Hand-over from the customer visit

The customer is a brand that sells home therapy aids online. It wants a soft, air-driven hand rehabilitation glove for people whose hand is weak or mildly stiff after a stroke. A carer puts it on; it closes and opens the fingers and thumb for them. The first model is for a large left hand.

**Needs**
- 20,000 gloves a year.
- Works cost about 50 dollars without the pump. Tools must pay back within the first year.
- Wrist girth 150 to 210 mm. Neighbouring fingers lie about 20 mm apart over the back of the hand.
- Travel, summed over the joints: 240 degrees on a finger, 120 on the thumb. A closing stroke takes two seconds.
- The closed hand holds a 0.3 kg training cup, and the palm stays largely free to feel it.
- The carer can leave out any digit, at the glove.
- At most 250 g on the hand, hose not counted.
- Nothing stands more than 30 mm off a finger, cloth included.
- 100,000 strokes, about a year of two sessions a day.
- Whatever touches skin passes ISO 10993-5 and -10.

**Pump**
The customer has its own table-top unit, up to 1 m away. It has one smooth port, 8 mm bore and 13 mm deep, with no latch. It closes the hand at 0.8 bar, limits at 1.0 bar, and opens it with 0.4 bar of vacuum. A snagged hose must let go below 30 N.

**Parcels**
Leaks, broken fittings and wrong fit are the returns the customer fears. The glove travels loose in a carton with the pump and must survive a 1 m drop.

**Our side**
We have a toolroom, a moulding hall, a sewing floor with presses, and bonding and welding benches. Regular suppliers do machining, sheet metal, blow moulding, rubber, castings, printing, electronics and standard pneumatics.

## Design

## What one digit has to do

A 0.3 kg cup shared by five digits puts 0.3 x 9.81 / 5 = 0.59 N on each. From the bend behind the knuckle to the end of the actuator is 104.5 mm, so the worst section needs 0.59 x 0.1045 = 0.06 N m to carry it, plus a little for the finger's weight and whatever squeeze an upright cup takes.

I spread a finger's 240 degrees over five bending sections of 48 degrees, and the thumb's 120 over three of 40. At 24 degrees a second, 48 degrees take two seconds.

## Pushing along the back of a finger

The palm must stay free, so the actuator lies on the back of the digit. A strip that lengthens little sits under a tube that lengthens a lot. Pressure lengthens the tube and the digit curls; vacuum shortens it and the hand opens.

The tube's axis lies 12.5 mm above the middle of the strip. A full finger stroke therefore lengthens it by 4.19 rad x 12.5 = 52 mm, which is half of the 105 mm that bends. That rules out a plain rubber tube.

| Choice | Option | At the brief's limits | Verdict |
|---|---|---|---|
| Tube | Plain rubber, 20 mm across, 1 mm wall, 1 MPa | 50% stretch takes 60 mm² x 0.5 MPa = 30 N; 0.8 bar gives 20 N | Out |
| Tube | Bellows, 16 mm crests | 0.08 MPa x 141 mm² x 12.5 mm = 0.14 N m before the folds' share | No margin |
| Tube | Bellows, 24 mm crests | Rows lie about 20 mm apart | Clash |
| Tube | Bellows, 20 mm crests, 12 mm roots | 0.08 x 186 x 12.5 = 0.19 N m | Taken |
| Way into the collars | Thread the tube through closed rings | 20 / 11.8 = 1.69, a 69% stretch of every ring | Out |
| Way into the collars | Slit each collar from the cloth's side | It opens and clips over a neck | Taken |
| Spine | One moulding per length | The strip is held shut at both closed end blocks, so it cannot open for the folds beside them | Out |
| Spine | Three short mouldings, welded | Three moulds serve all lengths | Taken |
| Leaving out a digit | Electric valves | Five coils, their driver and wires would eat into the 50 dollars | Out |
| Leaving out a digit | Bought hand stopcocks | One quarter turn | Taken |

In a fist of 30 degrees a section, I estimate that folds and strip keep back 0.08 N m. That leaves 0.11 N m at 0.8 bar and 0.15 at 1.0 bar. Vacuum alone opens with 0.04 x 186 x 12.5 = 0.09 N m, and the stretched folds help.

Each section has four folds at 3.5 mm pitch, then a plain neck for a collar; the pitch is 21 mm. The long fingers have seven sections, the little finger six and the thumb five. Those nearest the wrist lie on the back of the hand.

## A spine that closes round its tube

Collars 8 mm long brace the bellows against buckling sideways: held straight, a section is stable to 1.2 bar and squirms at 1.4. Curled sections have yet to be worked out and tested at 1 bar. They are bored 11.8 mm for necks of 12 mm. The strip is 2 mm thick and carries the whole thrust: 18.6 N at 1 bar on about 30 mm² beside the slit, or 0.6 MPa. Its weakest section is the neck of the tongue that joins it to the link before: 8.8 x 2 = 17.6 mm², or 1.1 MPa.

The slit is 1.2 mm wide. In the collar's foot it steps 3 mm aside, so the next link's tongue laps it, and one weld joins the links and shuts the ring. The spine is TPU of Shore A 70, because it welds to itself and bonds to the cloth. Silicone does not weld, and contact cement does not hold it.

## Holding the ends

Vacuum pulls 0.04 x 186 = 7.5 N on each anchor. With the stretched folds of a finger that stays curled, I estimate 14 N at 30 degrees a section and 7.5 + 0.19 / 0.0125 = 23 N at 48. The end blocks are therefore unslit rings. The tube's blown head, 14 mm across, catches 1.1 mm a side behind one. The flange of a rigid inlet nipple, 13.2 mm across, catches 0.7 mm behind the other. Both rings have lead-ins, as they are pushed on, and their hold has to be pull-tested at 23 N.

## One port, five digits

One 6 x 4 mm hose, 1.2 m long, runs to a rail 7 mm across at the back of the wrist. It has a barb for each digit. A box would be one more hard lump in the parcel; the rail hangs on its tubes, free of the cuff, so a bent wrist pulls on no line. Each branch passes a stopcock to its digit. The valves are staggered and rolled so that their handles pass each other.

The plug has two O-rings and no latch. Air pushes it out with 50 mm² x 0.1 MPa = 5 N; I estimate 14 N of seal friction.

## Cloth

Only cloth touches the skin. A back panel carries the actuators, webs bridge the knuckles, and a closed pocket holds each digit's end. The cuff wraps over itself, and its 38 mm hook tab takes up the girth; the under end is long enough to keep every hook off the skin at 210 mm.

## Pieces and how they are made

| Pieces | Material | Process and what it asks |
|---|---|---|
| Cuff, back panel, 4 webs, 4 finger strips | Neoprene laminate, 2 mm | Steel-rule die; flat outlines |
| 2 straps, 3 hook tabs, size tag | Laminate, hook tape, woven tape | Steel-rule die |
| 5 sleeves, thumb strip | Laminate, 1.5 and 2 mm | Drawn over a form; domed tips |
| 37 spine links | TPU | Injection moulding; 1 degree of draft, cored blocks |
| 5 bellows tubes | Polyolefin elastomer of the LDPE family, 55 MPa | Blow moulding, each tube in one; walls 0.5 mm at roots, 0.3 at crests |
| 5 nipples | HDPE | Injection moulding; cores from both ends form the bore |
| Rail | ABS | Injection moulding, finger ports drilled |
| Hose plug | Acetal | Injection moulding |
| Stopcocks, silicone tube 7 x 4, hose, O-rings, binding | Bought | Cut to length where needed |

## Build and repair

1. Cut and sew all the cloth, so no needle comes near a bellows.
2. Seal a nipple into each tube and leak-test it.
3. Push the tip block over the head, clip on the slit links, and push the base block over the flange.
4. Weld the spine in a straight jig, with steel shields in the 1.5 mm between folds and strip. Leak-test again.
5. Bond the actuators to the cloth. Add tubes, valves, rail, hose and plug.

Valves and silicone tubes pull off for replacement, and the rail comes off with its cemented hose. A bonded actuator does not, so a leaking bellows costs the glove. That is why it is tested twice.

## Check against the brief

| Target | Verdict |
|---|---|
| 240 and 120 degrees | Fingers missed under load at 0.8 bar: 0.11 N m holds to 30 degrees a section. I estimate almost nothing at 48, and 0.04 N m there at 1 bar. Before release the bellows must be reworked until folds and strip keep back less than 0.186 - 0.062 = 0.12 N m at 48 degrees, with room for the finger's weight, the squeeze on a cup and a stiff joint. Softer folds buckle sideways sooner, so the collar spacing has to be worked out with them and tested at 1 bar. Thumb to be tested: an estimated 0.06 N m at its 40 degrees, against 0.59 N x 0.0625 m = 0.04 |
| 0.3 kg cup | Not shown. To 30 degrees a section, 0.11 against 0.06 N m carries its weight, with the rest left for the squeeze and a stiff joint; missed at the end of travel. An upright cup is held by friction, so the squeeze it needs, thumb included, has to be worked out for its surface |
| Two-second stroke | To be tested; the hand takes nearly 0.2 litre of free air |
| Palm largely free | Not shown: straps cross it, and the back panel wraps round its edges, so the bare share has to be measured |
| Leave out any digit | Met, though the index and middle handles must be turned one after the other |
| 250 g | Met by estimate, 220 g with a short hose; to be weighed |
| 30 mm build-up | Met: 2 + 13.5 + 10 = 25.5 mm |
| Fingers about 20 mm apart | Open: 20 mm crests leave no gap there. The rows fan out, but their clearance in a fist must be checked on the model |
| Girth 150 to 210 mm | Met: full grip to 215 mm. With an under end 24 mm shorter, full grip would stop at 191 mm, and at 210 half the tab's hooks would face the skin, where a weak hand may not feel them chafe. The 24 mm are the 210 - 191 = 19 mm that would be missing and 5 mm for a loosely drawn cuff; on a slim wrist the doubled cloth reaches further round |
| Pump 1 m away, with its port | Met: 1.2 m hose, and a 12 mm nose in the 13 mm port |
| Opens at 0.4 bar of vacuum | To be tested on stiff hands; 0.09 N m and the pull of the folds |
| Lets go below 30 N | To be tested; about 14 N expected |
| 100,000 strokes | To be tested; folds and welds are the doubt. The folds strain 14% at 30 degrees a section and 22% at 48, which the rework must first bring down to what fatigue data for the grade allow |
| Skin standards, 1 m drop | To be tested |
| 50 dollars, tool payback | Not costed; shared spine moulds and bought stopcocks serve it |
| 20,000 a year | Not planned yet: 740,000 links and 100,000 spines to weld; cavities, cycle times and cost come before ordering tools |

The model does not have the reworked bellows yet: it still has the stiff ones with their present collar spacing.

Other weak spots:
- The back of a finger grows some 30 mm in a full fist, and the bonded strip hardly does. The pocket's closed end lets it slide only some 5 mm, so the panel would have to give most of the other 25. A deeper pocket or a sliding seat has to be worked out before the wearing test.
- The folds are deep for blowing, so the first tubes must be cut open and their crests measured.
- The thumb's branch runs in a tight loop; a soft, thin-walled hose could pinch there under vacuum, so the 7 x 4 silicone has to be tried in that loop at 0.4 bar of vacuum.

design.py (build123d, millimetres) builds the pieces and their assembly, and ends with product, the parts list, where each made piece names the folder of its shop programs. Part 1 of 2:

FILE: design.py
"""Pneumatic hand rehabilitation glove, left hand, size L, worn on an open hand.

x runs from the thumb to the little finger, y to the back of the hand, z along the forearm.
The pump unit is a controller in a housing of its own and is left out: the air line ends at the hose plug.
"""
import functools
import math

from build123d import *


# ---- Actuators: each is one blown bellows tube, shut at its tip, in one soft spine
# Spines of all three lengths are welded round their tubes from three mouldings (root, stretch and tip), each with one block or collar and with the joints under these
FOLDS, FOLD_PITCH = 4, 3.5
CREST_D, ROOT_D, CREST_R, ROOT_R = 20, 12, 0.7, 0.5  # the tube keeps the diameter of its roots through the collars
ROOT_WALL, CREST_WALL = 0.5, 0.3  # the wall thins as it is blown out into a fold; held straight, a section is stable to 1.2 bar and squirms at 1.4
BELLOWS_GRADE = ("LDPE", "polyolefin elastomer, blow-moulding grade for bellows, Shore D 40, 55 MPa")
SPINE_GRADE = ("TPU", "polyester TPU, Shore A 70, 7 MPa")  # as soft as silicone, but it bonds to the cloth
SECTION_L = FOLDS * FOLD_PITCH
COLLAR_L, BLOCK_L = 8, 14
NECK_L = COLLAR_L - 2 * ROOT_R  # the folds on both sides bear on a collar's faces
PITCH = SECTION_L + NECK_L
GAP_L = PITCH - COLLAR_L
BLOCK_END = BLOCK_L - COLLAR_L / 2
FINGER_SECTIONS, LITTLE_SECTIONS, THUMB_SECTIONS = 7, 6, 5
SPINE_W, SPINE_T = 17, 2  # the strip carries the whole thrust, 19 N at 1 bar, with 0.6 MPa
SPINE_EDGE_R, SPINE_BLEND, SPINE_DRAFT = 1, 1.5, 1
AXIS_H, COLLAR_H = 13.5, 21.5  # from the fabric up to the axis of the bellows and to the crowns of the links
CROWN_W, HAUNCH_W, HAUNCH_H, CROWN_R = 7.5, 15.5, 17.5, 3  # a crown has a flat top and two facets down each side
SEAM_H, SEAM_W, SEAM_PROUD = 12.5, 0.4, 0.15  # the mould's parting line, along the flanks and round both ends
COLLAR_BORE = ROOT_D - 0.2  # each collar hugs the tube
SLIT_W = 1.2  # each collar and its strip are slit from the cloth's side, so that they open and clip over a neck from above: no fold passes through a bore
SLIT_STEP = 3  # in the collar's foot the slit steps aside, so that the next tongue laps it and welds the collar shut
CORING_W, CORING_L, CORING_H, CORING_Y = 5, 2.4, 6, -2  # each collar's wider leg is cored out from the cloth's side
RING_L, CHAMBER_D, END_WALL = 4.5, 13.4, 2.5  # each end block is a ring, a chamber and an end wall
FLANGE_D = 13.2  # the nipple's flange and the tube's head catch behind those rings, against the pull of the vacuum and of the stretched folds
HEAD_D, HEAD_L, HEAD_R, HEAD_RAMP = 14, 4, 1.5, 0.5  # the head is blown and soft, so it catches deeper than the rigid flange
HEAD_CHAMBER_D = HEAD_D + 0.2  # the tip block's chamber widens round the head, and strips off its core
RING_MOUTH_D, RING_LEAD_L = 13.4, 1.4  # the end blocks are not slit: each is pushed over its flange or head by a lead-in
RING_END = RING_L - COLLAR_L / 2
HEAD_END = RING_END + HEAD_L
ROOT_LINK, STRETCH_LINK, TIP_LINK = 0, 1, 2
JOINT_X = COLLAR_L / 2 + 0.5  # the next strip starts at a collar's foot, so that all that bends is unbroken
TONGUE_L, TONGUE_NECK, TONGUE_W, TONGUE_R = 6.5, 10, 12.5, 1  # it ends in a dovetail, welded into the underside of that collar or of the base block
NIPPLE_WALL, SPIGOT_L, SPIGOT_R, SPIGOT_D = 1.2, 4, 0.3, ROOT_D - 2 * ROOT_WALL + 0.1  # a rigid nipple is heat-sealed into the tube's mouth, which the blow pin has sized

# ---- Air lines
TUBE_D, HOSE_D, TUBE_BORE = 7, 6, 4
BARB_D, BARB_CREST_D, BARB_NOSE_D, BARB_L, BARB_CONE_L, PORT_D = 4.3, 4.9, 3.9, 6.5, 3, 2.4  # barbs for tube of 4 mm bore
BARREL_D, BARREL_H, SKIRT_D, SKIRT_H, SKIRT_BORE, SKIRT_DEPTH = 10, 11, 8.6, 4.4, 6.2, 2  # a bought stopcock for tube of 4 mm bore
TUBE_GAP = 0.5  # from a wall to the end of the tube on its barb; a fillet fills it
SHOULDER = BARREL_D / 2 + TUBE_GAP  # from a valve's axis to the end of each tube
STEM_D, VALVE_PLAY, LEAD_IN = 6, 0.2, 0.4  # its greased plug is tight in the barrel, which seals it and keeps its setting; taper and catch are left out
HANDLE_L, HANDLE_W, HANDLE_H, HANDLE_BLEND, HUB_D, HUB_H, HUB_BORE, HUB_DEPTH = 23, 3, 4, 6, 10, 7, 5.6, 5.4
HUB_Z = BARREL_H / 2 + VALVE_PLAY
WING_Z = HUB_Z + HUB_H - HANDLE_H
STOP_H, TOOTH_ARC, VALVE_TURN = 1.8, 62, 90  # two lugs on the plug meet two teeth on the barrel
# Between its two barbs each finger's stub bends a little, so that its valve points at the manifold. The valves are staggered and rolled, so that their handles pass each other
STUB_FREE = {"index": 11, "middle": 3, "ring": 9, "little": 6}
VALVE_ROLLS = {"thumb": 23, "index": -18, "middle": -6, "ring": -11, "little": -27}
STUB_SEAT = RING_END + NIPPLE_WALL + TUBE_GAP  # each nipple's barb lies inside the base block
THUMB_STUB_R, THUMB_STUB_BEND, THUMB_STUB_RUN, THUMB_STUB_LEAN = 13, 45, 10, -39  # the thumb's line turns toward the back of the wrist
THUMB_LOOP_EASE = 1.2  # its branch bends evenly from the valve round to the manifold
MANIFOLD_D, MANIFOLD_L, MANIFOLD_BORE, BRANCH_PORT_D = 7, 34, 3.4, 2.2  # a rail as slim as the tubes, with a barb for each finger and one at its end for the thumb
MANIFOLD_PITCH, MANIFOLD_FAN, MANIFOLD_SHOULDER = 8.5, 10, 5.2  # the middle finger's barb is square and the others fan out from it, so that the branches run straight
SOCKET_D, SOCKET_L, SOCKET_CONE_L, SOCKET_FLARE, BOND_PLAY = 8.4, 7, 3, 0.3, 0.1
MANIFOLD_AT = (-5, 35, 46)  # it hangs on its tubes, free of the cuff, and goes with the hand when the wrist bends
PLUG_BORE, PLUG_THROAT_L = 2.9, 2  # its bore widens from the throat to the nose
PLUG_D, PLUG_GRIP_L, PLUG_NOSE_L, PLUG_RIB_D, PLUG_RIB_T, PLUG_RIBS = 8, 12, 12, 12, 1.5, 4
SEAL_BORE, SEAL_CORD, SEAL_GROOVE_D, SEAL_GROOVE_W = 5.5, 1.5, 5.6, 2.1
SEALS_AT = [PLUG_GRIP_L + PLUG_NOSE_L - back for back in (3, 7)]  # their friction, some 14 N, holds the plug against the 5 N of the air and lets go if the hose is snagged
HOSE_WAY = [(52, 28, 44), (62, 16, 28), (59, 0, 9)]  # 1.2 m as sold, drawn short
PLUG_AT, PLUG_HEADING = (48, -56), -67

# ---- Textiles: neoprene laminate with a loop face, nylon tape and hook tape all go by the name of fabric
PANEL_T, SLEEVE_T, STRAP_T, HOOK_T, TAG_T = 2, 1.5, 1.5, 1.5, 0.5
BINDING_W, BINDING_T = 7, 1  # only the outer fold of the tape
THREAD_D, STITCH, OVEREDGE_R, STITCH_INSET, ZIGZAG_W, ZIGZAGS = 0.8, 2, 1.4, 1, 4, 10
TACK_L, TACK_W, TACK_ZIGZAGS = 8, 1.5, 6  # a bar tack ends each box stitch
WEB_L, WEB_W, WEB_CROWN = 2 * PITCH + 0.6, 21, 2
# Pockets: rows of (x, half width, height) along the digit, the length of the domed tip, and how full the section is.
# A form gives each sleeve the fullness that a sewer would ease into its overedge seam
FINGER_SLEEVE = ([(-52, 12.5, 20), (-30, 12, 17), (-2, 11.5, 12.5)], 18, 2.3)
LITTLE_SLEEVE = ([(-52, 10.5, 16.5), (-30, 10.5, 15), (2, 10.3, 11.5)], 14, 2.3)
THUMB_STRIP = ([(-8, 13, 13.4), (30, 13, 9.8), (46, 12, 5.9)], 11, 3.4)
THUMB_SLEEVE = ([(-4, 13, 10.5), (36, 13, 8), (46, 12, 7)], 11, 2.2)
POCKET_STEP = 4  # between the sections of a loft
THUMB_SEAM_DROP, THUMB_SEAM_SLOPE = 12.5, 5.3

# How a panel lies when worn: level, home facet, facets as (heading, flare, reach), and the radius of the roll between each two
BACK_FORM = (90, 2, [(-90, -9, 20), (-30, 18.4, 22.3), (90, 0, 19), (96, 0, 20.2), (176, 26, 23), (281, 10.5, 15.5)], [10, 8, 8, 6, 9])
CUFF_FORM = (66, 3, [(-138, 0, 30), (-90, 0, 23.5), (0, 2, 29), (90, 0, 21), (180, 0, 25), (270, 0, 20), (360, 0, 26.2)], [15, 17, 14, 11, 12, 15])
WRIST_STRAP_FORM = (66, 2, [(-90, 0, 27), (0, 2, 31), (90, 0, 23), (180, 0, 27), (270, 0, 22)], [19, 16, 13, 14])
PALM_STRAP_FORM = (120, 2, [(96, 0, 18.7), (185, -12, 40), (268, -7, 26.5), (308, -8, 33.2)], [6, 9, 18])

# Flat patterns as (u, v, corner radius): u runs round the hand, v up it
BACK_PATTERN = [(-71, -13, 3), (-57, -11, 20), (-24, -6, 40), (20, -5, 30), (38, -18.5, 30), (54, -24.5, 30), (73.5, -32.5, 6), (85.5, -26.5, 4), (93, 7.5, 60), (100, 29.5, 3), (96, 35, 1),
                (86, 38.5, 8), (74, 47.5, 8), (51, 51.5, 15), (38, 64.4, 3), (9, 68.5, 1), (8, 75.6, 2), (-20, 75.2, 10), (-39, 68.8, 2), (-33, 51.4, 1), (-51, 39.8, 2), (-62, 59, 3),
                (-81, 60, 5), (-84, 33, 40), (-84, 6, 30)]
CUFF_PATTERN = [(-134, -28, 17), (-60, -25, 200), (96, -26, 20), (128, -19, 5), (128, 14, 8), (104, 14, 10), (86, 30, 4), (58, 14, 10), (40, 19, 20), (10, 22, 20), (-45, 23, 20), (-66, 28, 20), (-86, 47.5, 5), (-104, 27, 40), (-132, 0, 18)]
WRIST_STRAP_PATTERN = [(-90, 7, 12), (-30, 4, 100), (50, -1, 30), (92, 26, 4), (88, 47, 2), (70, 30, 30), (57, 16, 6), (28, 24, 60), (-30, 27, 100), (-90, 32, 12)]
PALM_STRAP_PATTERN = [(27, -48, 10), (45, -36, 10), (18, 6, 60), (-13, 37, 30), (-42, 50, 40), (-64, 52, 2), (-79, 34, 2), (-46, 33, 30), (-24, 23, 30), (0, -7, 60)]
# Where the binding runs, as (u, v) corners of a field round it
CUFF_BOUND = [(-140, -35), (80, -35), (80, 0), (-70, 0), (-70, 55), (-140, 55)]
THUMB_BOUND = [(77, -19), (106, -25), (106, 39), (95.5, 39), (85, 9)]
PALM_BOUND = [(-100, -2), (-71, -2), (-71, 75), (-100, 75)]
# Patches as (u, v, length, width, slant)
CUFF_HOOK = (-106, -8, 38, 24, 0)  # all of it lands on the cuff's under end at a girth of 210, with 5 to spare
WRIST_HOOK, PALM_HOOK, TAG = (-75, 19, 18, 15, 0), (22.5, -21, 30, 12, -56), (-70, -9.5, 9, 16, 0)

# Each digit: its sections, and its seat on the back panel, one straight line along the digit, as (u, v) of the first collar and the heading
DIGITS = {
    "thumb": (THUMB_SECTIONS, (60, 15, -41)),
    "index": (FINGER_SECTIONS, (24, 35, 4)),
    "middle": (FINGER_SECTIONS, (2.5, 44, 11)),
    "ring": (FINGER_SECTIONS, (-19.5, 42, 17)),
    "little": (LITTLE_SECTIONS, (-37.5, 36, 21)),
}
SPREAD = {"index": (-5, -9, -9.5), "middle": (-4, -6, -6), "ring": (2, 2, 2.5), "little": (5, 9, 9.5)}
THUMB_POSE = (-9, 0, 7)
FINGERS = ["index", "middle", "ring", "little"]

# Along a digit from its frame: the sections that bend, each drawn as a hinge in the strip under its middle.
# The wearer's joints share them, and the two nearest the wrist (one on the little finger) are drawn still
FINGER_AXES, THUMB_AXES = ("back", "knuckle", "shaft", "middle", "end"), ("base", "shaft", "end")
END_X, MIDDLE_X, SHAFT_X, KNUCKLE_X = (-(k + 0.5) * PITCH for k in range(4))
THUMB_BASE_X, THUMB_SHAFT_X, THUMB_END_X = ((k - 0.5) * PITCH for k in range(len(THUMB_AXES)))

# ---- The wearer's hand. Digits as rows of (x, half width, depth of the middle, half height)
FINGER_ROWS = [(-84, 11.5, 14.5, 10.5), (-66, 10.2, 12.2, 8.8), (-48, 9, 10.8, 7.8), (-30, 7.8, 9.4, 6.8), (-12, 6.8, 8.2, 5.6), (6, 5, 6.4, 3.8)]
LITTLE_ROWS = [(-84, 8.5, 11.5, 8), (-66, 8.2, 10.8, 7.3), (-48, 7.6, 9.6, 6.6), (-30, 6.6, 8.6, 6), (-12, 6, 7.8, 5.2), (6, 4.8, 6.5, 3.9)]
THUMB_ROWS = [(-62, 6, 13, 5), (-47, 8.5, 14, 11), (-32, 9, 14, 11), (-17, 9.5, 12.5, 9.5), (-2, 9.5, 11.5, 8.8), (13, 8.8, 10.5, 8), (28, 7.8, 9.8, 6.8), (43, 5.5, 9, 4)]
KNUCKLE_SLOPE = 35  # of the wedge on the back of the hand that rounds off as a finger closes
# Forearm and palm as rows of (x from, x to, y from, y to, fullness, hollow of the palm), at even steps from the floor
HAND_STEP = 16
HAND_ROWS = [(-25, 28, -19, 20, 2.1, 0), (-24.5, 27.5, -19, 20, 2.1, 0), (-24, 27, -18.5, 19.5, 2.1, 0), (-23, 26, -17.5, 19, 2.1, 0), (-21.5, 25, -16, 18.5, 2.1, 0),
             (-19.5, 23.5, -14, 18, 2.2, 0), (-22, 26, -14, 18.5, 2.3, 1), (-26, 32, -14.5, 18.5, 2.5, 3), (-28, 38, -14.5, 18.5, 2.6, 5), (-29, 45, -13, 18, 2.7, 6),
             (-28, 49, -11, 17.5, 2.7, 5), (-25, 44, -8, 17, 2.8, 1)]
PALM_TOP = [(185, -23, 40, -5, 17, 2.7, 0), (191, -21, 36, -1, 16, 2.6, 0), (194, -16, 31, 4, 13, 2.4, 0)]

# ---- Axes and output
FINGER_CURL, THUMB_CURL = 3 * 80, 50 + 70  # the wearer's joints together: 48 degrees a section on a finger, 40 on the thumb
WORKING_BAR, PEAK_BAR, SPEED = 0.8, 1.0, 24  # degrees a second at each section: a stroke in two seconds
CUP_KG = 0.3  # a training cup, shared by the five digits
THRUST_AREA = math.pi * ((CREST_D + ROOT_D) / 4 - CREST_WALL) ** 2
TORQUE_PER_BAR = 0.1 * THRUST_AREA * (AXIS_H - SPINE_T / 2) / 1000  # N m about the spine's strip
FOLD_TORQUE = 0.08  # N m that folds and strip keep back in a fist, at 30 degrees a section and 14% strain; the end of the range, at 22%, takes the peak pressure
HANDLE_TORQUE = 0.5  # N m that a hand puts on a valve's stops
RATED, PEAK = (round(bar * TORQUE_PER_BAR - FOLD_TORQUE, 2) for bar in (WORKING_BAR, PEAK_BAR))


# ================================================================ Laying cloth on the hand

class Wrap:
    """The shape that a flat panel takes when it is worn: flat facets, with a roll between each two."""

    def __init__(self, level, home, facets, radii):
        places = [Rot(0, 0, heading) * Pos(reach, 0, level) * Rot(0, flare, 0) * Plane.YZ.location for heading, flare, reach in facets]
        frames, rolls = [places[0]], []
        for a, b, radius in zip(map(Plane, places), map(Plane, places[1:]), radii):
            flat = Plane(frames[-1])
            start = flat.to_local_coords(a.offset(-radius).intersect(b.offset(-radius)).position)
            across = flat.to_local_coords(flat.origin + a.z_dir.cross(b.z_dir).cross(a.z_dir))
            rolls.append((Plane((start.X, start.Y, 0), (across.X, across.Y, 0), (0, 0, 1)).location, radius, a.z_dir.get_angle(b.z_dir)))
            frames.append(frames[-1] * self.rolled(*rolls[-1]))
        shift = frames[home].inverse() * places[home]
        self.start = places[0] * shift
        self.rolls = [(shift.inverse() * line, radius, angle) for line, radius, angle in rolls]

    @staticmethod
    def rolled(line, radius, angle):
        """The move of all that lies beyond a roll."""
        return line * Pos(0, 0, -radius) * Rot(0, angle, 0) * Pos(-radius * math.radians(angle), 0, radius) * line.inverse()

    def at(self, u, v, lift=0):
        """The place of a point of the pattern, with z pointing away from the hand."""
        frame = self.start
        for line, radius, angle in self.rolls:
            turned = math.degrees((line.inverse() * Pos(u, v)).position.X / radius)
            frame = frame * self.rolled(line, radius, min(max(turned, 0), angle))
            if turned < angle:
                break
        return frame * Pos(u, v, lift)

    @staticmethod
    def divided(faces, line):
        """The faces before a line, and those beyond it."""
        sides = [line * Pos(way * 300, 0) * Face.make_rect(600, 1200) for way in (-1, 1)]
        return [[part for face in faces if (common := face & side) for part in common.faces()] for side in sides]

    @staticmethod
    def curved(face, radius, angle, lift, thickness):
        """The part of a pattern that lies in a roll, about the roll's axis and symmetric to its middle."""
        def seen(p):
            return (radius + lift) * math.sin(p.X / radius - math.radians(angle / 2)), p.Y, 0

        rim = Wire([Edge.make_spline([seen(edge @ (k / 12)) for k in range(13)]) for edge in face.outer_wire().edges()])
        arc = Edge.make_circle(radius + lift, Plane((0, -300, 0), (0, 0, -1), (0, 1, 0)), 170 - angle / 2, 190 + angle / 2)
        skin = (Face.extrude(arc, (0, 600, 0)) & Solid.extrude(Face(rim), (0, 0, 2 * radius + lift))).face()
        return Solid.thicken(skin, math.copysign(thickness, skin.normal_at().Z))

    def lay(self, pattern, lift, thickness):
        """The flat and the curved parts of a pattern that lies lift off the inner face."""
        parts, frame, rest = [], self.start, pattern.faces()
        for line, radius, angle in self.rolls:
            flat, rest = self.divided(rest, line)
            bent, rest = self.divided(rest, line * Pos(radius * math.radians(angle), 0))
            parts += [frame * Pos(0, 0, lift) * Solid.extrude(f, (0, 0, thickness)) for f in flat]
            parts += [frame * line * Pos(0, 0, -radius) * Rot(0, angle / 2, 0) * self.curved(line.inverse() * f, radius, angle, lift, thickness) for f in bent]
            frame = frame * self.rolled(line, radius, angle)
        return parts + [frame * Pos(0, 0, lift) * Solid.extrude(f, (0, 0, thickness)) for f in rest]


BACK, CUFF, WRIST_STRAP, PALM_STRAP = (Wrap(*form) for form in (BACK_FORM, CUFF_FORM, WRIST_STRAP_FORM, PALM_STRAP_FORM))


def outline(corners):
    """A flat pattern from its corners and their radii."""
    with BuildSketch() as pattern:
        with BuildLine():
            FilletPolyline(*[c[:2] for c in corners], radius=[c[2] for c in corners], close=True)
        make_face()
    return pattern.sketch


def border(corners, field):
    """The band along a pattern's edge, within a field."""
    with BuildSketch() as band:
        add(outline(corners))
        with BuildLine():
            add(outline(corners).face().outer_wire().offset_2d(-BINDING_W))
        make_face(mode=Mode.SUBTRACT)
        Polygon(*field, align=None, mode=Mode.INTERSECT)
    return band.sketch


def patch(u, v, length, width, slant):
    with BuildSketch() as pattern, Locations((u, v)):
        RectangleRounded(length, width, 1, rotation=slant)
    return pattern.sketch


# Each cut piece: what it lies on, its flat pattern, its lift and its thickness
CUT = {
    "back_panel": (BACK, lambda: outline(BACK_PATTERN), 0, PANEL_T),
    "cuff": (CUFF, lambda: outline(CUFF_PATTERN), 0, PANEL_T),
    "wrist_strap": (WRIST_STRAP, lambda: outline(WRIST_STRAP_PATTERN), 0, STRAP_T),
    "palm_strap": (PALM_STRAP, lambda: outline(PALM_STRAP_PATTERN), 0, STRAP_T),
    "cuff_binding": (CUFF, lambda: border(CUFF_PATTERN, CUFF_BOUND), PANEL_T, BINDING_T),
    "thumb_binding": (BACK, lambda: border(BACK_PATTERN, THUMB_BOUND), PANEL_T, BINDING_T),
    "palm_binding": (BACK, lambda: border(BACK_PATTERN, PALM_BOUND), PANEL_T, BINDING_T),
    "cuff_hook": (CUFF, lambda: patch(*CUFF_HOOK), -HOOK_T, HOOK_T),
    "wrist_hook": (WRIST_STRAP, lambda: patch(*WRIST_HOOK), -HOOK_T, HOOK_T),
    "palm_hook": (PALM_STRAP, lambda: patch(*PALM_HOOK), -HOOK_T, HOOK_T),
    "size_tag": (CUFF, lambda: patch(*TAG), PANEL_T, TAG_T),
}


def worn(name):
    wrap, pattern, lift, thickness = CUT[name]
    parts = wrap.lay(pattern(), lift, thickness)
    with BuildPart() as piece:
        for part in parts:
            add(part)
    return piece.part


def make_back_panel():
    return worn("back_panel")


def make_cuff():
    return worn("cuff")


def make_wrist_strap():
    return worn("wrist_strap")


def make_palm_strap():
    return worn("palm_strap")


def make_cuff_binding():
    return worn("cuff_binding")


def make_thumb_binding():
    return worn("thumb_binding")


def make_palm_binding():
    return worn("palm_binding")


def make_cuff_hook():
    return worn("cuff_hook")


def make_wrist_hook():
    return worn("wrist_hook")


def make_palm_hook():
    return worn("palm_hook")


def make_size_tag():
    return worn("size_tag")


# ================================================================ Finger pockets

def rounded(angle, fullness):
    """A point of a unit superellipse."""
    return [math.copysign(abs(v) ** (2 / fullness), v) for v in (math.cos(math.radians(angle)), math.sin(math.radians(angle)))]


def stations(pocket, wall=0):
    """(x, half width, height) along a pocket and over its domed tip, wall inside its skin."""
    (first, middle, last), dome, _ = pocket
    rows = [tuple(p + (q - p) * k / steps for p, q in zip(a, b)) for a, b in ((first, middle), (middle, last)) for steps in [round((b[0] - a[0]) / POCKET_STEP)] for k in range(steps)]
    rows = [(x, w - wall, h - wall) for x, w, h in rows]
    return rows + [(last[0] + (dome - wall) * s, (last[1] - wall) * c, (last[2] - wall) * c) for c, s in (rounded(a, 2) for a in (0, 18, 36, 52, 66, 76, 83))]


def pad(pocket, wall=0, skirt=0):
    """The solid form of a pocket; with a wall, the room inside it, which runs past its opening and down by skirt."""
    rows, wires = stations(pocket, wall), []
    for x, w, h in [(rows[0][0] - POCKET_STEP, *rows[0][1:])] * bool(wall) + rows:
        turns = [rounded(a, pocket[2]) for a in (0, 6, 20, 45, 70, 84, 90, 96, 110, 135, 160, 174)] + [(-1, 0)]
        arch = Edge.make_spline([(x, w * c, h * s - 0.1 * bool(skirt)) for c, s in turns], parameters=list(range(len(turns))))
        foot = [(x, -w, -skirt), (x, w, -skirt)] * bool(skirt)
        wires.append(Wire([arch, *Wire.make_polygon([arch @ 1, *foot, arch @ 0], close=False).edges()]))
    return Solid.make_loft(wires)


def hood(pocket, wall):
    with BuildPart() as piece:
        add(pad(pocket))
        add(pad(pocket, wall, skirt=1), mode=Mode.SUBTRACT)
    return piece.part


def make_finger_sleeve():
    return hood(FINGER_SLEEVE, SLEEVE_T)


def make_little_sleeve():
    return hood(LITTLE_SLEEVE, SLEEVE_T)


def make_thumb_sleeve():
    return hood(THUMB_SLEEVE, SLEEVE_T)


def make_thumb_strip():
    return hood(THUMB_STRIP, PANEL_T)


def rim(pocket):
    """A pocket's outline, from its opening round the tip and back."""
    side = [(x, w) for x, w, _ in stations(pocket)[:-2]]
    return side + [(pocket[0][-1][0] + pocket[1], 0)] + [(x, -w) for x, w in reversed(side)]


def strip_pattern(pocket):
    with BuildSketch() as pattern:
        with BuildLine():
            edge = Spline(*rim(pocket))
            Line(edge @ 1, edge @ 0)
        make_face()
    return pattern.sketch


def web_pattern():
    """Two pitches long, with crowned ends that butt against the back panel and the finger's strip."""
    with BuildSketch() as pattern:
        with BuildLine():
            ends = [ThreePointArc((way * (WEB_L / 2 - WEB_CROWN), -WEB_W / 2), (way * WEB_L / 2, 0), (way * (WEB_L / 2 - WEB_CROWN), WEB_W / 2)) for way in (-1, 1)]
            for side in (0, 1):
                Line(ends[0] @ side, ends[1] @ side)
        make_face()
    return pattern.sketch


def flat(pattern, thickness):
    with BuildPart() as piece:
        extrude(pattern, thickness, dir=(0, 0, 1))
    return piece.part


def make_finger_strip():
    return flat(strip_pattern(FINGER_SLEEVE), PANEL_T)


def make_little_strip():
    return flat(strip_pattern(LITTLE_SLEEVE), PANEL_T)


def make_knuckle_web():
    return flat(web_pattern(), PANEL_T)


def overedge(edge):
    """The line of the thread that is whipped round an edge, which runs through points (x, y)."""
    path = Edge.make_spline([(x, y, 0) for x, y in edge])
    steps = 3 * round(path.length / STITCH)
    return [(Plane(path @ (k / steps), (0, 0, 1), path % (k / steps)).location * Rot(0, 0, 120 * k) * Pos(OVEREDGE_R, 0, 0)).position for k in range(steps + 1)]


def butt_seam(x):
    """The line of the thread that zigzags across one end of a knuckle web."""
    return [Vector(x + ZIGZAG_W * (k % 2 - 0.5), WEB_W * (k / ZIGZAGS - 0.5), PANEL_T / 2) for k in range(ZIGZAGS + 1)]


def zigzag():
    """The line of the thread that holds the side of the thumb's pocket to the back panel."""
    (x, half, height), fullness = THUMB_STRIP[0][0], THUMB_STRIP[2]
    arch = Edge.make_spline([(x, half * c, height * s) for c, s in (rounded(a, fullness) for a in (180, 174, 160, 145, 130))])
    return [arch @ (k / ZIGZAGS) + Vector(ZIGZAG_W * (k % 2), 0, 0) for k in range(ZIGZAGS + 1)]


def binding_stitch(wrap, corners, field):
    """The line of the thread along a binding's inner edge."""
    line, within = outline(corners).face().outer_wire().offset_2d(STITCH_INSET - BINDING_W), Face(Wire.make_polygon(field))
    steps = round(line.length / (2 * STITCH))
    points = [line @ (k / steps) for k in range(steps)]
    start = next(k for k, p in enumerate(points) if not within.is_inside(p))
    return [wrap.at(p.X, p.Y, PANEL_T + BINDING_T).position for p in points[start:] + points[:start] if within.is_inside(p)]


def box_stitch(wrap, u, v, length, width, slant):
    """The line of the thread that holds a hook tab, on the outside of its strap."""
    line = patch(u, v, length - 2 * STITCH_INSET, width - 2 * STITCH_INSET, slant).wire()
    steps = round(line.length / STITCH)
    return [wrap.at(p.X, p.Y, STRAP_T).position for p in (line @ (k / steps) for k in range(steps + 1))]


def bar_tack(wrap, u, v, length, width, slant, end):
    """The line of the thread that locks a box stitch, at the end (1 or -1) of its tab that lies nearer the strap's tip."""
    place = Pos(u, v) * Rot(0, 0, slant) * Pos(end * (length / 2 - STITCH_INSET), 0)
    points = [(place * Pos(TACK_W * (k % 2 - 0.5), TACK_L * (k / TACK_ZIGZAGS - 0.5))).position for k in range(TACK_ZIGZAGS + 1)]
    return [wrap.at(p.X, p.Y, STRAP_T).position for p in points]


# ================================================================ Actuators

def fold(thick, thin):
    """The line of one fold from root to root, so far inside the skin at its roots and at its crest."""
    root_r, crest_r = ROOT_R + thick, CREST_R - thin
    run, rise = (CREST_D - ROOT_D) / 2 - CREST_R - ROOT_R, FOLD_PITCH / 2
    flank = math.sqrt(run ** 2 + rise ** 2 - (root_r + crest_r) ** 2)
    slope = math.degrees(math.atan2(run, rise) + math.atan2(root_r + crest_r, flank))
    with BuildLine() as line:
        root = JernArc((0, ROOT_D / 2 - thick), (1, 0), root_r, slope)
        out = PolarLine(root @ 1, flank, slope)
        crest = JernArc(out @ 1, out % 1, crest_r, -2 * slope)
        back = PolarLine(crest @ 1, flank, -slope)
        JernArc(back @ 1, back % 1, root_r, slope)
    return line.line


def bellows_form(sections, hollow=False, past=0):
    """The solid that a whole tube's skin encloses, or the room inside it, with its mouth drawn out by past."""
    thick, thin = (ROOT_WALL, CREST_WALL) if hollow else (0, 0)
    neck, head, at = ROOT_D / 2 - thick, HEAD_D / 2 - thick, [k * PITCH for k in range(sections + 1)]
    mouth, cap, one_fold = SPIGOT_R - RING_END - past, HEAD_END - (thick + thin) / 2, fold(thick, thin)
    corners = [(-NECK_L / 2, neck), (RING_END + thick / 2, neck), (RING_END + HEAD_RAMP + thick / 2, head), (cap - HEAD_RAMP, head), (cap, 0)]
    with BuildPart() as form:
        with BuildSketch():
            with BuildLine():
                add([Pos(x + NECK_L / 2 + k * FOLD_PITCH, 0) * edge for x in at[:-1] for k in range(FOLDS) for edge in one_fold.edges()])
                for x in at[1:-1]:
                    Line((x - NECK_L / 2, neck), (x + NECK_L / 2, neck))
                FilletPolyline(*[(at[-1] + along, r) for along, r in corners], radius=[ROOT_R + thick, CREST_R - thick, HEAD_R - thick])
                Polyline((NECK_L / 2, neck), (mouth, neck), (mouth, 0), (at[-1] + cap, 0))
            make_face()
        revolve(axis=Axis.X)
    return form.part


def bellows(sections):
    """A digit's whole tube: the open mouth, groups of folds with a plain neck for each collar, and the closed head at the tip."""
    with BuildPart() as whole:
        add(bellows_form(sections))
        add(bellows_form(sections, hollow=True, past=1), mode=Mode.SUBTRACT)
    return whole.part


def stretch(sections, middle, end=0):
    """One pitch of a whole tube, about a middle so many pitches along it; it may run on to the end at the wrist (-1) or at the tip (1)."""
    whole = Pos(-middle * PITCH, 0, 0) * bellows(sections)
    with BuildPart() as span:
        add(whole)
        with Locations((end * PITCH, 0, 0)):
            Box((1 + 2 * abs(end)) * PITCH, 3 * CREST_D, 3 * CREST_D, mode=Mode.INTERSECT)
    return span.part


def make_bellows_root():
    return stretch(THUMB_SECTIONS, 0.5, end=-1)


def make_bellows_stretch():
    return stretch(FINGER_SECTIONS, 1.5)


def make_bellows_tip():
    return stretch(LITTLE_SECTIONS, LITTLE_SECTIONS - 0.5, end=1)


def make_inlet_nipple():
    """Along x from the tube's mouth: a hollow spigot behind it, a flange, and the barb for the stub."""
    spigot, cup = SPIGOT_D / 2, SPIGOT_D / 2 - NIPPLE_WALL
    with BuildPart() as nipple:
        with BuildSketch() as half:
            Polygon((0, 0), (0, cup - 0.1), (-SPIGOT_L, cup), (-SPIGOT_L, spigot - LEAD_IN), (2 * LEAD_IN - SPIGOT_L, spigot), (0, spigot),
                    (0, FLANGE_D / 2), (NIPPLE_WALL - 0.1, FLANGE_D / 2), (NIPPLE_WALL, BARB_D / 2 + TUBE_GAP), (NIPPLE_WALL, 0), align=None)
            fillet(half.vertices().sort_by_distance((0, cup))[0], NIPPLE_WALL / 2)
            fillet(half.vertices().sort_by_distance((0, spigot))[0], SPIGOT_R)
        revolve(axis=Axis.X)
        add(barb(NIPPLE_WALL / 2, NIPPLE_WALL + TUBE_GAP))
        Cylinder(PORT_D / 2, 4 * BARB_L, rotation=(0, 90, 0), mode=Mode.SUBTRACT)
    return nipple.part


def spine_gaps(sections):
    """The room of the folds, from the strip up between each two links."""
    with BuildPart() as gaps:
        with BuildSketch(Plane.XZ) as side:
            with Locations([((k + 0.5) * PITCH, SPINE_T) for k in range(sections)]):
                lean = math.tan(math.radians(SPINE_DRAFT))
                foot, top = (GAP_L / 2 + lean * (z + SPINE_T - AXIS_H) for z in (0, COLLAR_H))
                Polygon((-foot, 0), (foot, 0), (top, COLLAR_H), (-top, COLLAR_H), align=None)
            fillet(side.vertices().group_by(Axis.Y)[0], SPINE_BLEND)
        extrude(amount=SPINE_W, both=True)
    return gaps.part


def ring_lead_in(x, way, past):
    """The flared mouth of the ring of the end block at x, which looks along x (1) or against it (-1), drawn on past the block's face."""
    face, bore, mouth = COLLAR_L / 2, COLLAR_BORE / 2, RING_MOUTH_D / 2
    with BuildPart() as flare:
        with BuildSketch(Plane((x, 0, AXIS_H), (way, 0, 0), (0, 0, 1))):
            Polygon((face - RING_LEAD_L, 0), (face + past, 0), (face + past, mouth), (face, mouth), (face - RING_LEAD_L, bore), align=None)
        revolve(axis=Axis((0, 0, AXIS_H), (1, 0, 0)))
    return flare.part


def spine_bore(sections, past=1):
    """The room of the tube's necks, from past the back of the base block through the ring of the tip block, with a lead-in to each block's ring."""
    with BuildPart() as bore:
        with BuildSketch(Plane.YZ.offset(-BLOCK_END - past)), Locations((0, AXIS_H)):
            Circle(COLLAR_BORE / 2)
        extrude(amount=past + BLOCK_END + sections * PITCH + HEAD_END)
        add([ring_lead_in(0, 1, past), ring_lead_in(sections * PITCH, -1, past)])
    return bore.part


def spine_chambers(sections):
    """What is cored out of each end block from the cloth's side, for the tube's head and for its nipple."""
    length = BLOCK_L - RING_L - END_WALL
    with BuildPart() as chambers:
        for x, d in ((-RING_END - length, CHAMBER_D), (sections * PITCH + RING_END, HEAD_CHAMBER_D)):
            with BuildSketch(Plane.YZ.offset(x)):
                with Locations((0, AXIS_H)):
                    Circle(d / 2)
                Rectangle(CHAMBER_D, AXIS_H, align=(Align.CENTER, Align.MIN))
            extrude(amount=length)
    return chambers.part


def spine(sections):
    """A whole spine as welded: base block, collars and tip block on one strip."""
    length = sections * PITCH + 2 * BLOCK_END
    flank = [(SPINE_W / 2 - SEAM_H * math.tan(math.radians(SPINE_DRAFT)), 0), (SPINE_W / 2, SEAM_H), (HAUNCH_W / 2, HAUNCH_H), (CROWN_W / 2, COLLAR_H)]
    with BuildPart() as whole:
        with BuildSketch(Plane.YZ.offset(-BLOCK_END)) as section:
            Polygon(*flank, *[(-y, z) for y, z in reversed(flank)], align=None)
            fillet([v for v in section.vertices() if v.Y > SPINE_T], CROWN_R)
        extrude(amount=length)
        add(spine_gaps(sections), mode=Mode.SUBTRACT)
        fillet([e for e in whole.edges() if e.center().Z > SPINE_T / 2 and (e.center().Z < SEAM_H / 2 or e.bounding_box().size.X < SPINE_EDGE_R)], SPINE_EDGE_R)
        with BuildSketch(Plane.XY.offset(SEAM_H)), Locations((sections * PITCH / 2, 0)):
            RectangleRounded(length + 2 * SEAM_PROUD, SPINE_W + 2 * SEAM_PROUD, SPINE_EDGE_R + SEAM_PROUD)
            with GridLocations(PITCH, 0, sections, 1):
                Rectangle(GAP_L + 3 * SPINE_EDGE_R, 2 * SPINE_W, mode=Mode.SUBTRACT)
        extrude(amount=SEAM_W / 2, both=True)
        add([spine_bore(sections), spine_chambers(sections)], mode=Mode.SUBTRACT)
    return whole.part


def tongue(x):
    """The dovetail at the start of a strip, which lies under the collar at x."""
    with BuildPart() as dovetail:
        with BuildSketch() as plan:
            side = [(x + JOINT_X, TONGUE_NECK / 2), (x + JOINT_X - TONGUE_L, TONGUE_W / 2)]
            Polygon(*side, *[(along, -y) for along, y in reversed(side)], align=None)
            fillet(plan.vertices().group_by(Axis.X)[0], TONGUE_R)
        extrude(amount=SPINE_T)
    return dovetail.part


def slit():
    """The way in for the tube: along the middle of tongue and strip, under the folds, then aside through the collar's foot and up into its bore."""
    face = COLLAR_L / 2
    with BuildPart() as way_in:
        with BuildSketch():
            with BuildLine():
                FilletPolyline((-PITCH - face, 0), (-face, 0), (SLIT_STEP - face, SLIT_STEP), (COLLAR_L, SLIT_STEP), radius=SPINE_BLEND)
                offset(amount=SLIT_W / 2)
            make_face()
        extrude(amount=AXIS_H, taper=SPINE_DRAFT / 2)
    return way_in.part


def spine_moulding(link):
    """One of the mouldings of the shortest spine that has all three, about its block or collar: a strip with a tongue behind, and the pocket for the next one's in front."""
    whole = Pos(-link * PITCH, 0, 0) * spine(TIP_LINK)
    with BuildPart() as moulding:
        add(whole)
        if link != TIP_LINK:
            split(bisect_by=Plane.YZ.offset(JOINT_X), keep=Keep.BOTTOM)
            add(tongue(0), mode=Mode.SUBTRACT)
        if link != ROOT_LINK:
            split(bisect_by=Plane.YZ.offset(JOINT_X - PITCH), keep=Keep.TOP)
            add(tongue(-PITCH))
        if link == STRETCH_LINK:
            with BuildSketch(), Locations((0, CORING_Y)):
                SlotOverall(CORING_W, CORING_L, rotation=90)
            extrude(amount=CORING_H, taper=SPINE_DRAFT, mode=Mode.SUBTRACT)
            add(slit(), mode=Mode.SUBTRACT)
    return moulding.part


def make_spine_root():
    return spine_moulding(ROOT_LINK)


def make_spine_stretch():
    return spine_moulding(STRETCH_LINK)


def make_spine_tip():
    return spine_moulding(TIP_LINK)


# ================================================================ Valves, manifold and lines

def barb(root, shoulder):
    """A hose barb along x, which grows from root, with a fillet at its wall, and takes its tube up to shoulder."""
    tip, wall, foot = shoulder + BARB_L, shoulder - TUBE_GAP, BARB_D / 2 + TUBE_GAP
    with BuildPart() as nipple:
        with BuildSketch() as half:
            Polygon((root, 0), (tip, 0), (tip, BARB_NOSE_D / 2), (tip - BARB_CONE_L, BARB_CREST_D / 2), (tip - BARB_CONE_L, BARB_D / 2),
                    (wall, BARB_D / 2), (wall, foot), (root, foot), align=None)
            fillet(half.vertices().sort_by_distance((wall, BARB_D / 2))[0], TUBE_GAP - 0.1)
        revolve(axis=Axis.X)
    return nipple.part


def sector(radius, start, arc):
    with BuildSketch() as wedge:
        with BuildLine():
            edge = CenterArc((0, 0), radius, start, arc)
            Polyline(edge @ 1, (0, 0), edge @ 0)
        make_face()
    return wedge.sketch


def make_valve_body():
    top, foot = BARREL_H / 2, -BARREL_H / 2 - SKIRT_H
    with BuildPart() as body:
        with BuildSketch(Plane.XZ) as half:
            Polygon((0, foot + SKIRT_DEPTH), (SKIRT_BORE / 2, foot + SKIRT_DEPTH), (SKIRT_BORE / 2, foot), (SKIRT_D / 2, foot), (SKIRT_D / 2, -top), (BARREL_D / 2, -top),
                    (BARREL_D / 2, top), (STEM_D / 2, top), (STEM_D / 2, -top), (0, -top), align=None)
            fillet([v for v in half.vertices() if v.X > 1 and v.Y < -top - 0.1], LEAD_IN)
        revolve(axis=Axis.Z)
        with PolarLocations(0, 2):
            add(barb(STEM_D / 2 + LEAD_IN, SHOULDER))
        Cylinder(PORT_D / 2, 3 * BARREL_D, rotation=(0, 90, 0), mode=Mode.SUBTRACT)
        with BuildSketch(Plane.XY.offset(top)), PolarLocations(0, 2):
            add(sector(BARREL_D, TOOTH_ARC / 2, 180 - TOOTH_ARC))  # the notches for the plug's stops
        extrude(amount=-STOP_H - VALVE_PLAY, mode=Mode.SUBTRACT)
    return body.part

def make_valve_plug():
    top, foot = HUB_Z + HUB_H, VALVE_PLAY - BARREL_H / 2
    with BuildPart() as plug:
        with BuildSketch(Plane.XZ):
            Polygon((0, foot), (STEM_D / 2, foot), (STEM_D / 2, HUB_Z), (HUB_D / 2, HUB_Z), (HUB_D / 2, top), (0, top), align=None)
        revolve(axis=Axis.Z)
        with BuildSketch(Plane.XY.offset(WING_Z)) as handle:
            SlotOverall(HANDLE_L, HANDLE_W)
            Circle(HUB_D / 2 - VALVE_PLAY)
            fillet([v for v in handle.vertices() if abs(v.X) < HUB_D / 2], HANDLE_BLEND)
        extrude(amount=HANDLE_H)
        with BuildSketch(Plane.XY.offset(HUB_Z)), PolarLocations(0, 2):
            add(sector((HUB_D - VALVE_PLAY) / 2, TOOTH_ARC / 2 + 0.5, 180 - TOOTH_ARC - VALVE_TURN - 1))  # the stops
        extrude(amount=-STOP_H)
        with Locations((0, 0, top)):
            Hole(HUB_BORE / 2, HUB_DEPTH)
        Cylinder(PORT_D / 2, BARREL_D, rotation=(0, 90, 0), mode=Mode.SUBTRACT)
    return plug.part


def manifold_ports():
    """Where each tube ends, with x outward: the thumb's at one end of the rail, the four fingers' in front, and the hose's at the other end."""
    first, square = (len(FINGERS) - 1) / 2, FINGERS.index("middle")
    fan = [Pos((first - k) * MANIFOLD_PITCH, 0, 0) * Rot(0, 0, 90 + (k - square) * MANIFOLD_FAN) * Pos(MANIFOLD_SHOULDER, 0, 0) for k in range(len(FINGERS))]
    return [Pos(MANIFOLD_L / 2 + TUBE_GAP, 0, 0), *fan, Rot(0, 0, 180) * Pos(MANIFOLD_L / 2 + SOCKET_CONE_L, 0, 0)]


def make_manifold(drilled=True):
    end, rail, socket = MANIFOLD_L / 2, MANIFOLD_D / 2, (HOSE_D + BOND_PLAY) / 2
    floor = -end - SOCKET_CONE_L
    mouth = floor - SOCKET_L
    with BuildPart() as comb:
        with BuildSketch() as half:
            Polygon((mouth, 0), (end, 0), (end, rail), (floor + SOCKET_CONE_L / 2, rail), (floor, SOCKET_D / 2), (mouth, SOCKET_D / 2), align=None)
            fillet([v for v in half.vertices() if v.Y > 1 and v.X > mouth + 1], LEAD_IN)
        revolve(axis=Axis.X)
        with Locations(manifold_ports()[:-1]):
            add(barb(-MANIFOLD_SHOULDER, 0))
        with BuildSketch():
            tip, draft = end + TUBE_GAP + BARB_L, 0.14
            Polygon((mouth, 0), (tip, 0), (tip, PORT_D / 2), (MANIFOLD_PITCH, PORT_D / 2 - draft), (floor, MANIFOLD_BORE / 2), (floor, socket), (mouth + 2 * SOCKET_FLARE, socket), (mouth, socket + SOCKET_FLARE), align=None)
        revolve(axis=Axis.X, mode=Mode.SUBTRACT)
        if drilled:
            with Locations([place * Pos((BARB_L - MANIFOLD_SHOULDER) / 2, 0, 0) for place in manifold_ports()[1:-1]]):
                Cylinder(BRANCH_PORT_D / 2, BARB_L + MANIFOLD_SHOULDER, rotation=(0, 90, 0), mode=Mode.SUBTRACT)
    return comb.part


def make_hose_plug():
    end, r = PLUG_GRIP_L + PLUG_NOSE_L, PLUG_D / 2
    with BuildPart() as plug:
        with BuildSketch() as half:
            Polygon((0, PORT_D / 2), (PLUG_THROAT_L, PORT_D / 2), (end, PLUG_BORE / 2), (end, r - 0.9), (end - 0.8, r - 0.1), (0, r - 0.1), align=None)
            with Locations((PLUG_GRIP_L / 2, r - 1)), GridLocations((PLUG_GRIP_L - PLUG_RIB_T) / (PLUG_RIBS - 1), 0, PLUG_RIBS, 1):
                Trapezoid(PLUG_RIB_T, PLUG_RIB_D / 2 - r + 1, 88, align=(Align.CENTER, Align.MIN))
            with Locations([(x, SEAL_GROOVE_D / 2) for x in SEALS_AT]):
                Rectangle(SEAL_GROOVE_W, r, align=(Align.CENTER, Align.MIN), mode=Mode.SUBTRACT)
            fillet([v for v in half.vertices() if 1 < v.X < PLUG_GRIP_L + 1 and abs(v.Y - r) < 0.2], 0.6)
            fillet([v for v in half.vertices() if abs(v.Y - SEAL_GROOVE_D / 2) < 0.01], 0.3)
        revolve(axis=Axis.X)
        add(barb(-1, TUBE_GAP), rotation=(0, 0, 180))
        with Locations((PLUG_THROAT_L - BARB_L, 0, 0)):
            Cylinder(PORT_D / 2, 2 * BARB_L, rotation=(0, 90, 0), mode=Mode.SUBTRACT)
    return plug.part


def o_ring(bore, cord):
    with BuildPart() as ring:
        Torus((bore + cord) / 2, cord / 2)
    return ring.part


def tube(path, d=TUBE_D):
    with BuildPart() as line:
        with BuildSketch(Plane(path @ 0, z_dir=path % 0)):
            Circle(d / 2)
            Circle(TUBE_BORE / 2, mode=Mode.SUBTRACT)
        sweep(path=path)
    return line.part


def between(a, b, way=(), d=TUBE_D, held=BARB_L, ease=1):
    """A tube from one fitting to another: each is the place of a shoulder, with x along the tube, and the first holds it straight for held."""
    out, back = (a * Pos(held, 0, 0)).position, (b * Pos(BARB_L, 0, 0)).position
    with BuildLine() as path:
        Line(a.position, out)
        Spline(out, *way, back, tangents=[a.x_axis.direction, -b.x_axis.direction], tangent_scalars=(ease, ease))
        Line(back, b.position)
    return tube(path.wire(), d)


def make_stub(digit):
    return between(stub(digit), valve(digit) * Pos(SHOULDER, 0, 0))


def thumb_stub_path():
    with BuildLine(Plane.XZ) as path:
        Line((0, 0), (BARB_L, 0))
        bend = JernArc((BARB_L, 0), (1, 0), THUMB_STUB_R, THUMB_STUB_BEND)
        Line(bend @ 1, bend @ 1 + (bend % 1) * THUMB_STUB_RUN)
    return path.wire()


def make_thumb_stub():
    return tube(thumb_stub_path())


def make_branch(digit):
    return between(valve(digit) * Rot(0, 0, 180) * Pos(SHOULDER, 0, 0), port(list(DIGITS).index(digit)), ease=THUMB_LOOP_EASE if digit == "thumb" else 1)


def make_hose():
    return between(port(-1), PLUG * Rot(0, 0, 180) * Pos(TUBE_GAP, 0, 0), HOSE_WAY, HOSE_D, SOCKET_L)


# ================================================================ The wearer's hand

@functools.cache
def flesh(digit):
    """A digit in its own frame, with a rounded tip."""
    rows = {"thumb": THUMB_ROWS, "little": LITTLE_ROWS}.get(digit, FINGER_ROWS)
    x, width, depth, height = rows[-1]
    with BuildPart() as form:
        for run in (rows, [(x + height * s, width * c, depth, height * c) for c, s in (rounded(a, 2) for a in (0, 30, 55, 75))]):
            for along, half, down, high in run:
                with BuildSketch(Plane.YZ.offset(along)), Locations((0, -down)):
                    Ellipse(half, high)
            loft()
    return form.part


def phalanx(digit, start, end=100):
    with BuildPart() as part:
        add(flesh(digit))
        with Locations((start, 0, 0)):
            Box(end - start, 60, 60, align=(Align.MIN, Align.CENTER, Align.CENTER), mode=Mode.INTERSECT)
    return part.part


@functools.cache
def palm():
    """Forearm, palm, the ball of the thumb and the roots of the fingers."""
    with BuildPart() as hand:
        for z, x0, x1, y0, y1, fullness, hollow in [(k * HAND_STEP, *row) for k, row in enumerate(HAND_ROWS)] + PALM_TOP:
            ring = [rounded(90 + a, fullness) for a in range(0, 360, 15)]
            with BuildSketch(Plane.XY.offset(z)):
                with BuildLine():
                    Spline(*[((x0 + x1 + (x1 - x0) * c) / 2, (y0 + y1 + (y1 - y0) * s) / 2 + hollow * (s < 0) * (1 - c * c) ** 4) for c, s in ring], periodic=True)
                make_face()
        loft()
        add(frame("thumb") * phalanx("thumb", -100, THUMB_BASE_X))
        for digit in FINGERS:
            add(frame(digit) * phalanx(digit, -100, SHAFT_X))
    return hand.part


def zone(digit, back=False):
    """What turns with a finger at its knuckle: all beyond that axis, half way to the next fingers. With back: the wedge of skin behind it."""
    def course(name):
        return [axes(name)[axis].origin for axis in FINGER_AXES[:2]] if back else [(frame(name) * Pos(x, 0, -12)).position for x in (KNUCKLE_X, MIDDLE_X)]

    k = FINGERS.index(digit)
    with BuildPart() as room:
        with Locations(axes(digit)["knuckle"]):
            Box(3 * PITCH, 70, 70, align=(Align.MAX if back else Align.MIN, Align.CENTER, Align.CENTER))
        if back:
            split(bisect_by=Plane(axes(digit)["back"].location * Rot(0, KNUCKLE_SLOPE, 0)))
        for other in FINGERS[max(k - 1, 0):k] + FINGERS[k + 1:k + 2]:
            (a, c), (b, d) = course(digit), course(other)
            normal = (c + d - a - b).cross(Vector(0, 1, 0))
            split(bisect_by=Plane((a + b) / 2, z_dir=normal * normal.dot(a - b)))
    return room.part


def make_finger_root(digit):
    return (palm() & zone(digit)).solids().sort_by(SortBy.VOLUME)[-1]


def make_knuckle(digit):
    return (palm() & zone(digit, back=True) - [zone(other) for other in FINGERS if other != digit]).solids().sort_by(SortBy.VOLUME)[-1]


def make_hand():
    hand = palm()
    for digit in FINGERS:
        hand = hand - zone(digit) - zone(digit, back=True)
    return hand.solids().sort_by(SortBy.VOLUME)[-1]


# ================================================================ Places

@functools.cache
def links(digit):
    """The places of a digit's links from base block to tip block: x along the digit, z up from the fabric."""
    sections, (u, v, heading) = DIGITS[digit]
    turns = [Rot(0, angle, 0) for angle in THUMB_POSE] if digit == "thumb" else [Rot(0, 0, angle) for angle in (*SPREAD[digit], 0, 0)]
    seat = BACK.at(u, v, PANEL_T) * Rot(0, 0, 90 + heading)
    places = [seat * Pos(k * PITCH, 0, 0) for k in range(-1, sections - len(turns))]
    for turn in turns:
        places.append(places[-1] * Pos(JOINT_X, 0, SPINE_T / 2) * turn * Pos(PITCH - JOINT_X, 0, -SPINE_T / 2))
    return places


def hinge(digit, k):
    """The plane of the spine's strip under the middle of section k, which bends about its y."""
    a, b = links(digit)[k:k + 2]
    along = a.x_axis.direction + b.x_axis.direction
    return Plane((b * Pos(-PITCH / 2, 0, SPINE_T / 2)).position, along, along.cross((a.z_axis.direction + b.z_axis.direction).cross(along)))


def spanning(a, b):
    """The place half way between two others, with x from the one to the other."""
    along = b.position - a.position
    return Plane(a.position + along / 2, along, along.cross((a.z_axis.direction + b.z_axis.direction).cross(along))).location


def folds(digit):
    """The places of a digit's groups of folds, each straight from link to link and the last with its head in the tip block"""
    necks = [link * Pos(0, 0, AXIS_H) for link in links(digit)]
    *groups, last = (spanning(a, b) for a, b in zip(necks, necks[1:]))
    return [*groups, Location(necks[-1].position, last.orientation) * Pos(-PITCH / 2, 0, 0)]


def axes(digit):
    """The hinges of a digit's last sections, by name, from the wrist outward."""
    names = THUMB_AXES if digit == "thumb" else FINGER_AXES
    return {name: hinge(digit, k) for k, name in enumerate(names, len(links(digit)) - 1 - len(names))}


def frame(digit):
    """The place that a digit's pocket and axes are measured from."""
    return links(digit)[3 if digit == "thumb" else -1]


def web(digit):
    """The place of a knuckle web's inner face."""
    return spanning(axes(digit)["back"].location, axes(digit)["shaft"].location) * Pos(0, 0, -SPINE_T / 2 - PANEL_T)


def nipple(digit):
    return links(digit)[0] * Pos(-RING_END, 0, AXIS_H) * Rot(0, 0, 180)


def stub(digit):
    return links(digit)[0] * Pos(-STUB_SEAT, 0, AXIS_H) * Rot(0, 0, 180) * Rot(THUMB_STUB_LEAN * -(digit == "thumb"), 0, 0)


def valve(digit):
    """x toward the digit, z toward the handle."""
    if digit != "thumb":
        bend = (stub(digit) * Pos(BARB_L + STUB_FREE[digit] / 2, 0, 0)).position
        along = bend - (port(list(DIGITS).index(digit)) * Pos(BARB_L, 0, 0)).position
        line = Plane(bend, along, along.cross(links(digit)[0].y_axis.direction)).location
        return line * Pos(-STUB_FREE[digit] / 2 - BARB_L - SHOULDER, 0, 0) * Rot(VALVE_ROLLS[digit], 0, 0)
    end = stub(digit) * Pos(thumb_stub_path() @ 1) * Rot(0, -THUMB_STUB_BEND, 0)
    return end * Pos(SHOULDER, 0, 0) * Rot(0, 0, 180) * Rot(VALVE_ROLLS[digit], 0, 0)


MANIFOLD = Pos(MANIFOLD_AT) * Rot(90, 180, 0)
PLUG = Pos(*PLUG_AT, PLUG_RIB_D / 2) * Rot(0, 0, PLUG_HEADING)


def port(k):
    return MANIFOLD * manifold_ports()[k]


if __name__ == "__main__":
    spine_root, spine_stretch, spine_tip = make_spine_root(), make_spine_stretch(), make_spine_tip()
    bellows_root, bellows_stretch, bellows_tip = make_bellows_root(), make_bellows_stretch(), make_bellows_tip()
    valve_body, valve_plug, inlet_nipple = make_valve_body(), make_valve_plug(), make_inlet_nipple()
    seal = o_ring(SEAL_BORE, SEAL_CORD)
    finger_strip, finger_sleeve, knuckle_web = make_finger_strip(), make_finger_sleeve(), make_knuckle_web()
    finger_shaft, finger_middle, finger_end = phalanx("index", SHAFT_X, MIDDLE_X), phalanx("index", MIDDLE_X, END_X), phalanx("index", END_X)
    LONG, UNDER, FLIP = FINGERS[:3], Pos(0, 0, -PANEL_T), Rot(180, 0, 0)
    THUMB_SEAM = frame("thumb") * Pos(0, 0, -THUMB_SEAM_DROP) * Rot(0, -THUMB_SEAM_SLOPE, 0)

    assembly = Compound(children=[
        Location() * make_cuff(),  # Cuff-1
        Location() * make_back_panel(),  # Back panel-1
        Location() * make_wrist_strap(),  # Wrist strap-1
        Location() * make_palm_strap(),  # Palm strap-1
        Location() * make_cuff_binding(),  # Cuff binding-1
        Location() * make_thumb_binding(),  # Thumb binding-1
        Location() * make_palm_binding(),  # Palm binding-1
        Location() * make_cuff_hook(),  # Cuff hook tab-1
        Location() * make_wrist_hook(),  # Wrist hook tab-1
        Location() * make_palm_hook(),  # Palm hook tab-1
        Location() * make_size_tag(),  # Size tag-1
        *[web(d) * knuckle_web for d in FINGERS],  # Knuckle web
        *[frame(d) * UNDER * finger_strip for d in LONG],  # Finger strip
        *[frame(d) * UNDER * FLIP * finger_sleeve for d in LONG],  # Finger sleeve
        frame("little") * UNDER * make_little_strip(),  # Little strip-1
        frame("little") * UNDER * FLIP * make_little_sleeve(),  # Little sleeve-1
        THUMB_SEAM * make_thumb_strip(),  # Thumb strip-1
        THUMB_SEAM * FLIP * make_thumb_sleeve(),  # Thumb sleeve-1
        *[links(d)[0] * spine_root for d in DIGITS],  # Spine root
        *[place * spine_stretch for d in DIGITS for place in links(d)[1:-1]],  # Spine stretch
        *[links(d)[-1] * spine_tip for d in DIGITS],  # Spine tip
        *[folds(d)[0] * bellows_root for d in DIGITS],  # Bellows root
        *[place * bellows_stretch for d in DIGITS for place in folds(d)[1:-1]],  # Bellows stretch
        *[folds(d)[-1] * bellows_tip for d in DIGITS],  # Bellows tip
        *[nipple(d) * inlet_nipple for d in DIGITS],  # Inlet nipple
        stub("thumb") * make_thumb_stub(),  # Thumb stub-1
        Location() * make_stub("index"),  # Index stub-1
        Location() * make_stub("middle"),  # Middle stub-1
        Location() * make_stub("ring"),  # Ring stub-1
        Location() * make_stub("little"),  # Little stub-1
        *[valve(d) * valve_body for d in DIGITS],  # Valve body
        *[valve(d) * valve_plug for d in DIGITS],  # Valve plug
        Location() * make_branch("thumb"),  # Thumb branch-1
        Location() * make_branch("index"),  # Index branch-1
        Location() * make_branch("middle"),  # Middle branch-1
        Location() * make_branch("ring"),  # Ring branch-1
        Location() * make_branch("little"),  # Little branch-1
        MANIFOLD * make_manifold(),  # Manifold-1
        Location() * make_hose(),  # Hose-1
        PLUG * make_hose_plug(),  # Hose plug-1
        *[PLUG * Pos(x, 0, 0) * Rot(0, 90, 0) * seal for x in SEALS_AT],  # Plug seal
        Location() * make_hand(),  # Hand-1
        Location() * make_knuckle("index"),  # Index knuckle-1
        Location() * make_knuckle("middle"),  # Middle knuckle-1
        Location() * make_knuckle("ring"),  # Ring knuckle-1
        Location() * make_knuckle("little"),  # Little knuckle-1
        Location() * make_finger_root("index"),  # Index root-1
        Location() * make_finger_root("middle"),  # Middle root-1
        Location() * make_finger_root("ring"),  # Ring root-1
        Location() * make_finger_root("little"),  # Little root-1
        *[frame(d) * finger_shaft for d in LONG],  # Finger shaft
        *[frame(d) * finger_middle for d in LONG],  # Finger middle
        *[frame(d) * finger_end for d in LONG],  # Finger end
        frame("little") * phalanx("little", SHAFT_X, MIDDLE_X),  # Little shaft-1
        frame("little") * phalanx("little", MIDDLE_X, END_X),  # Little middle-1
        frame("little") * phalanx("little", END_X),  # Little end-1
        frame("thumb") * phalanx("thumb", THUMB_BASE_X, THUMB_SHAFT_X),  # Thumb root-1
        frame("thumb") * phalanx("thumb", THUMB_SHAFT_X, THUMB_END_X),  # Thumb shaft-1
        frame("thumb") * phalanx("thumb", THUMB_END_X),  # Thumb end-1
    ])

    def stretches(piece, places):
        """The names of the stretches of each digit's spine or bellows, from the wrist outward."""
        numbers = iter(range(1, 100))
        return {d: [f"{piece} root-{n}", *(f"{piece} stretch-{next(numbers)}" for _ in places(d)[1:-1]), f"{piece} tip-{n}"] for n, d in enumerate(DIGITS, 1)}

    def own(digit, piece):
        """A digit's copy of a piece that the three long fingers share."""
        return f"Finger {piece}-{LONG.index(digit) + 1}" if digit in LONG else f"{digit.title()} {piece}-1"

    def thread(points, finish):
        """A thread through points, each on its body."""
        before, after = points[:1] + points[:-1], points[1:] + points[-1:]
        return {"d": THREAD_D, "finish": finish, "through": [[part, p, (b - a).normalized()] for (part, p), (_, a), (_, b) in zip(points, before, after)]}
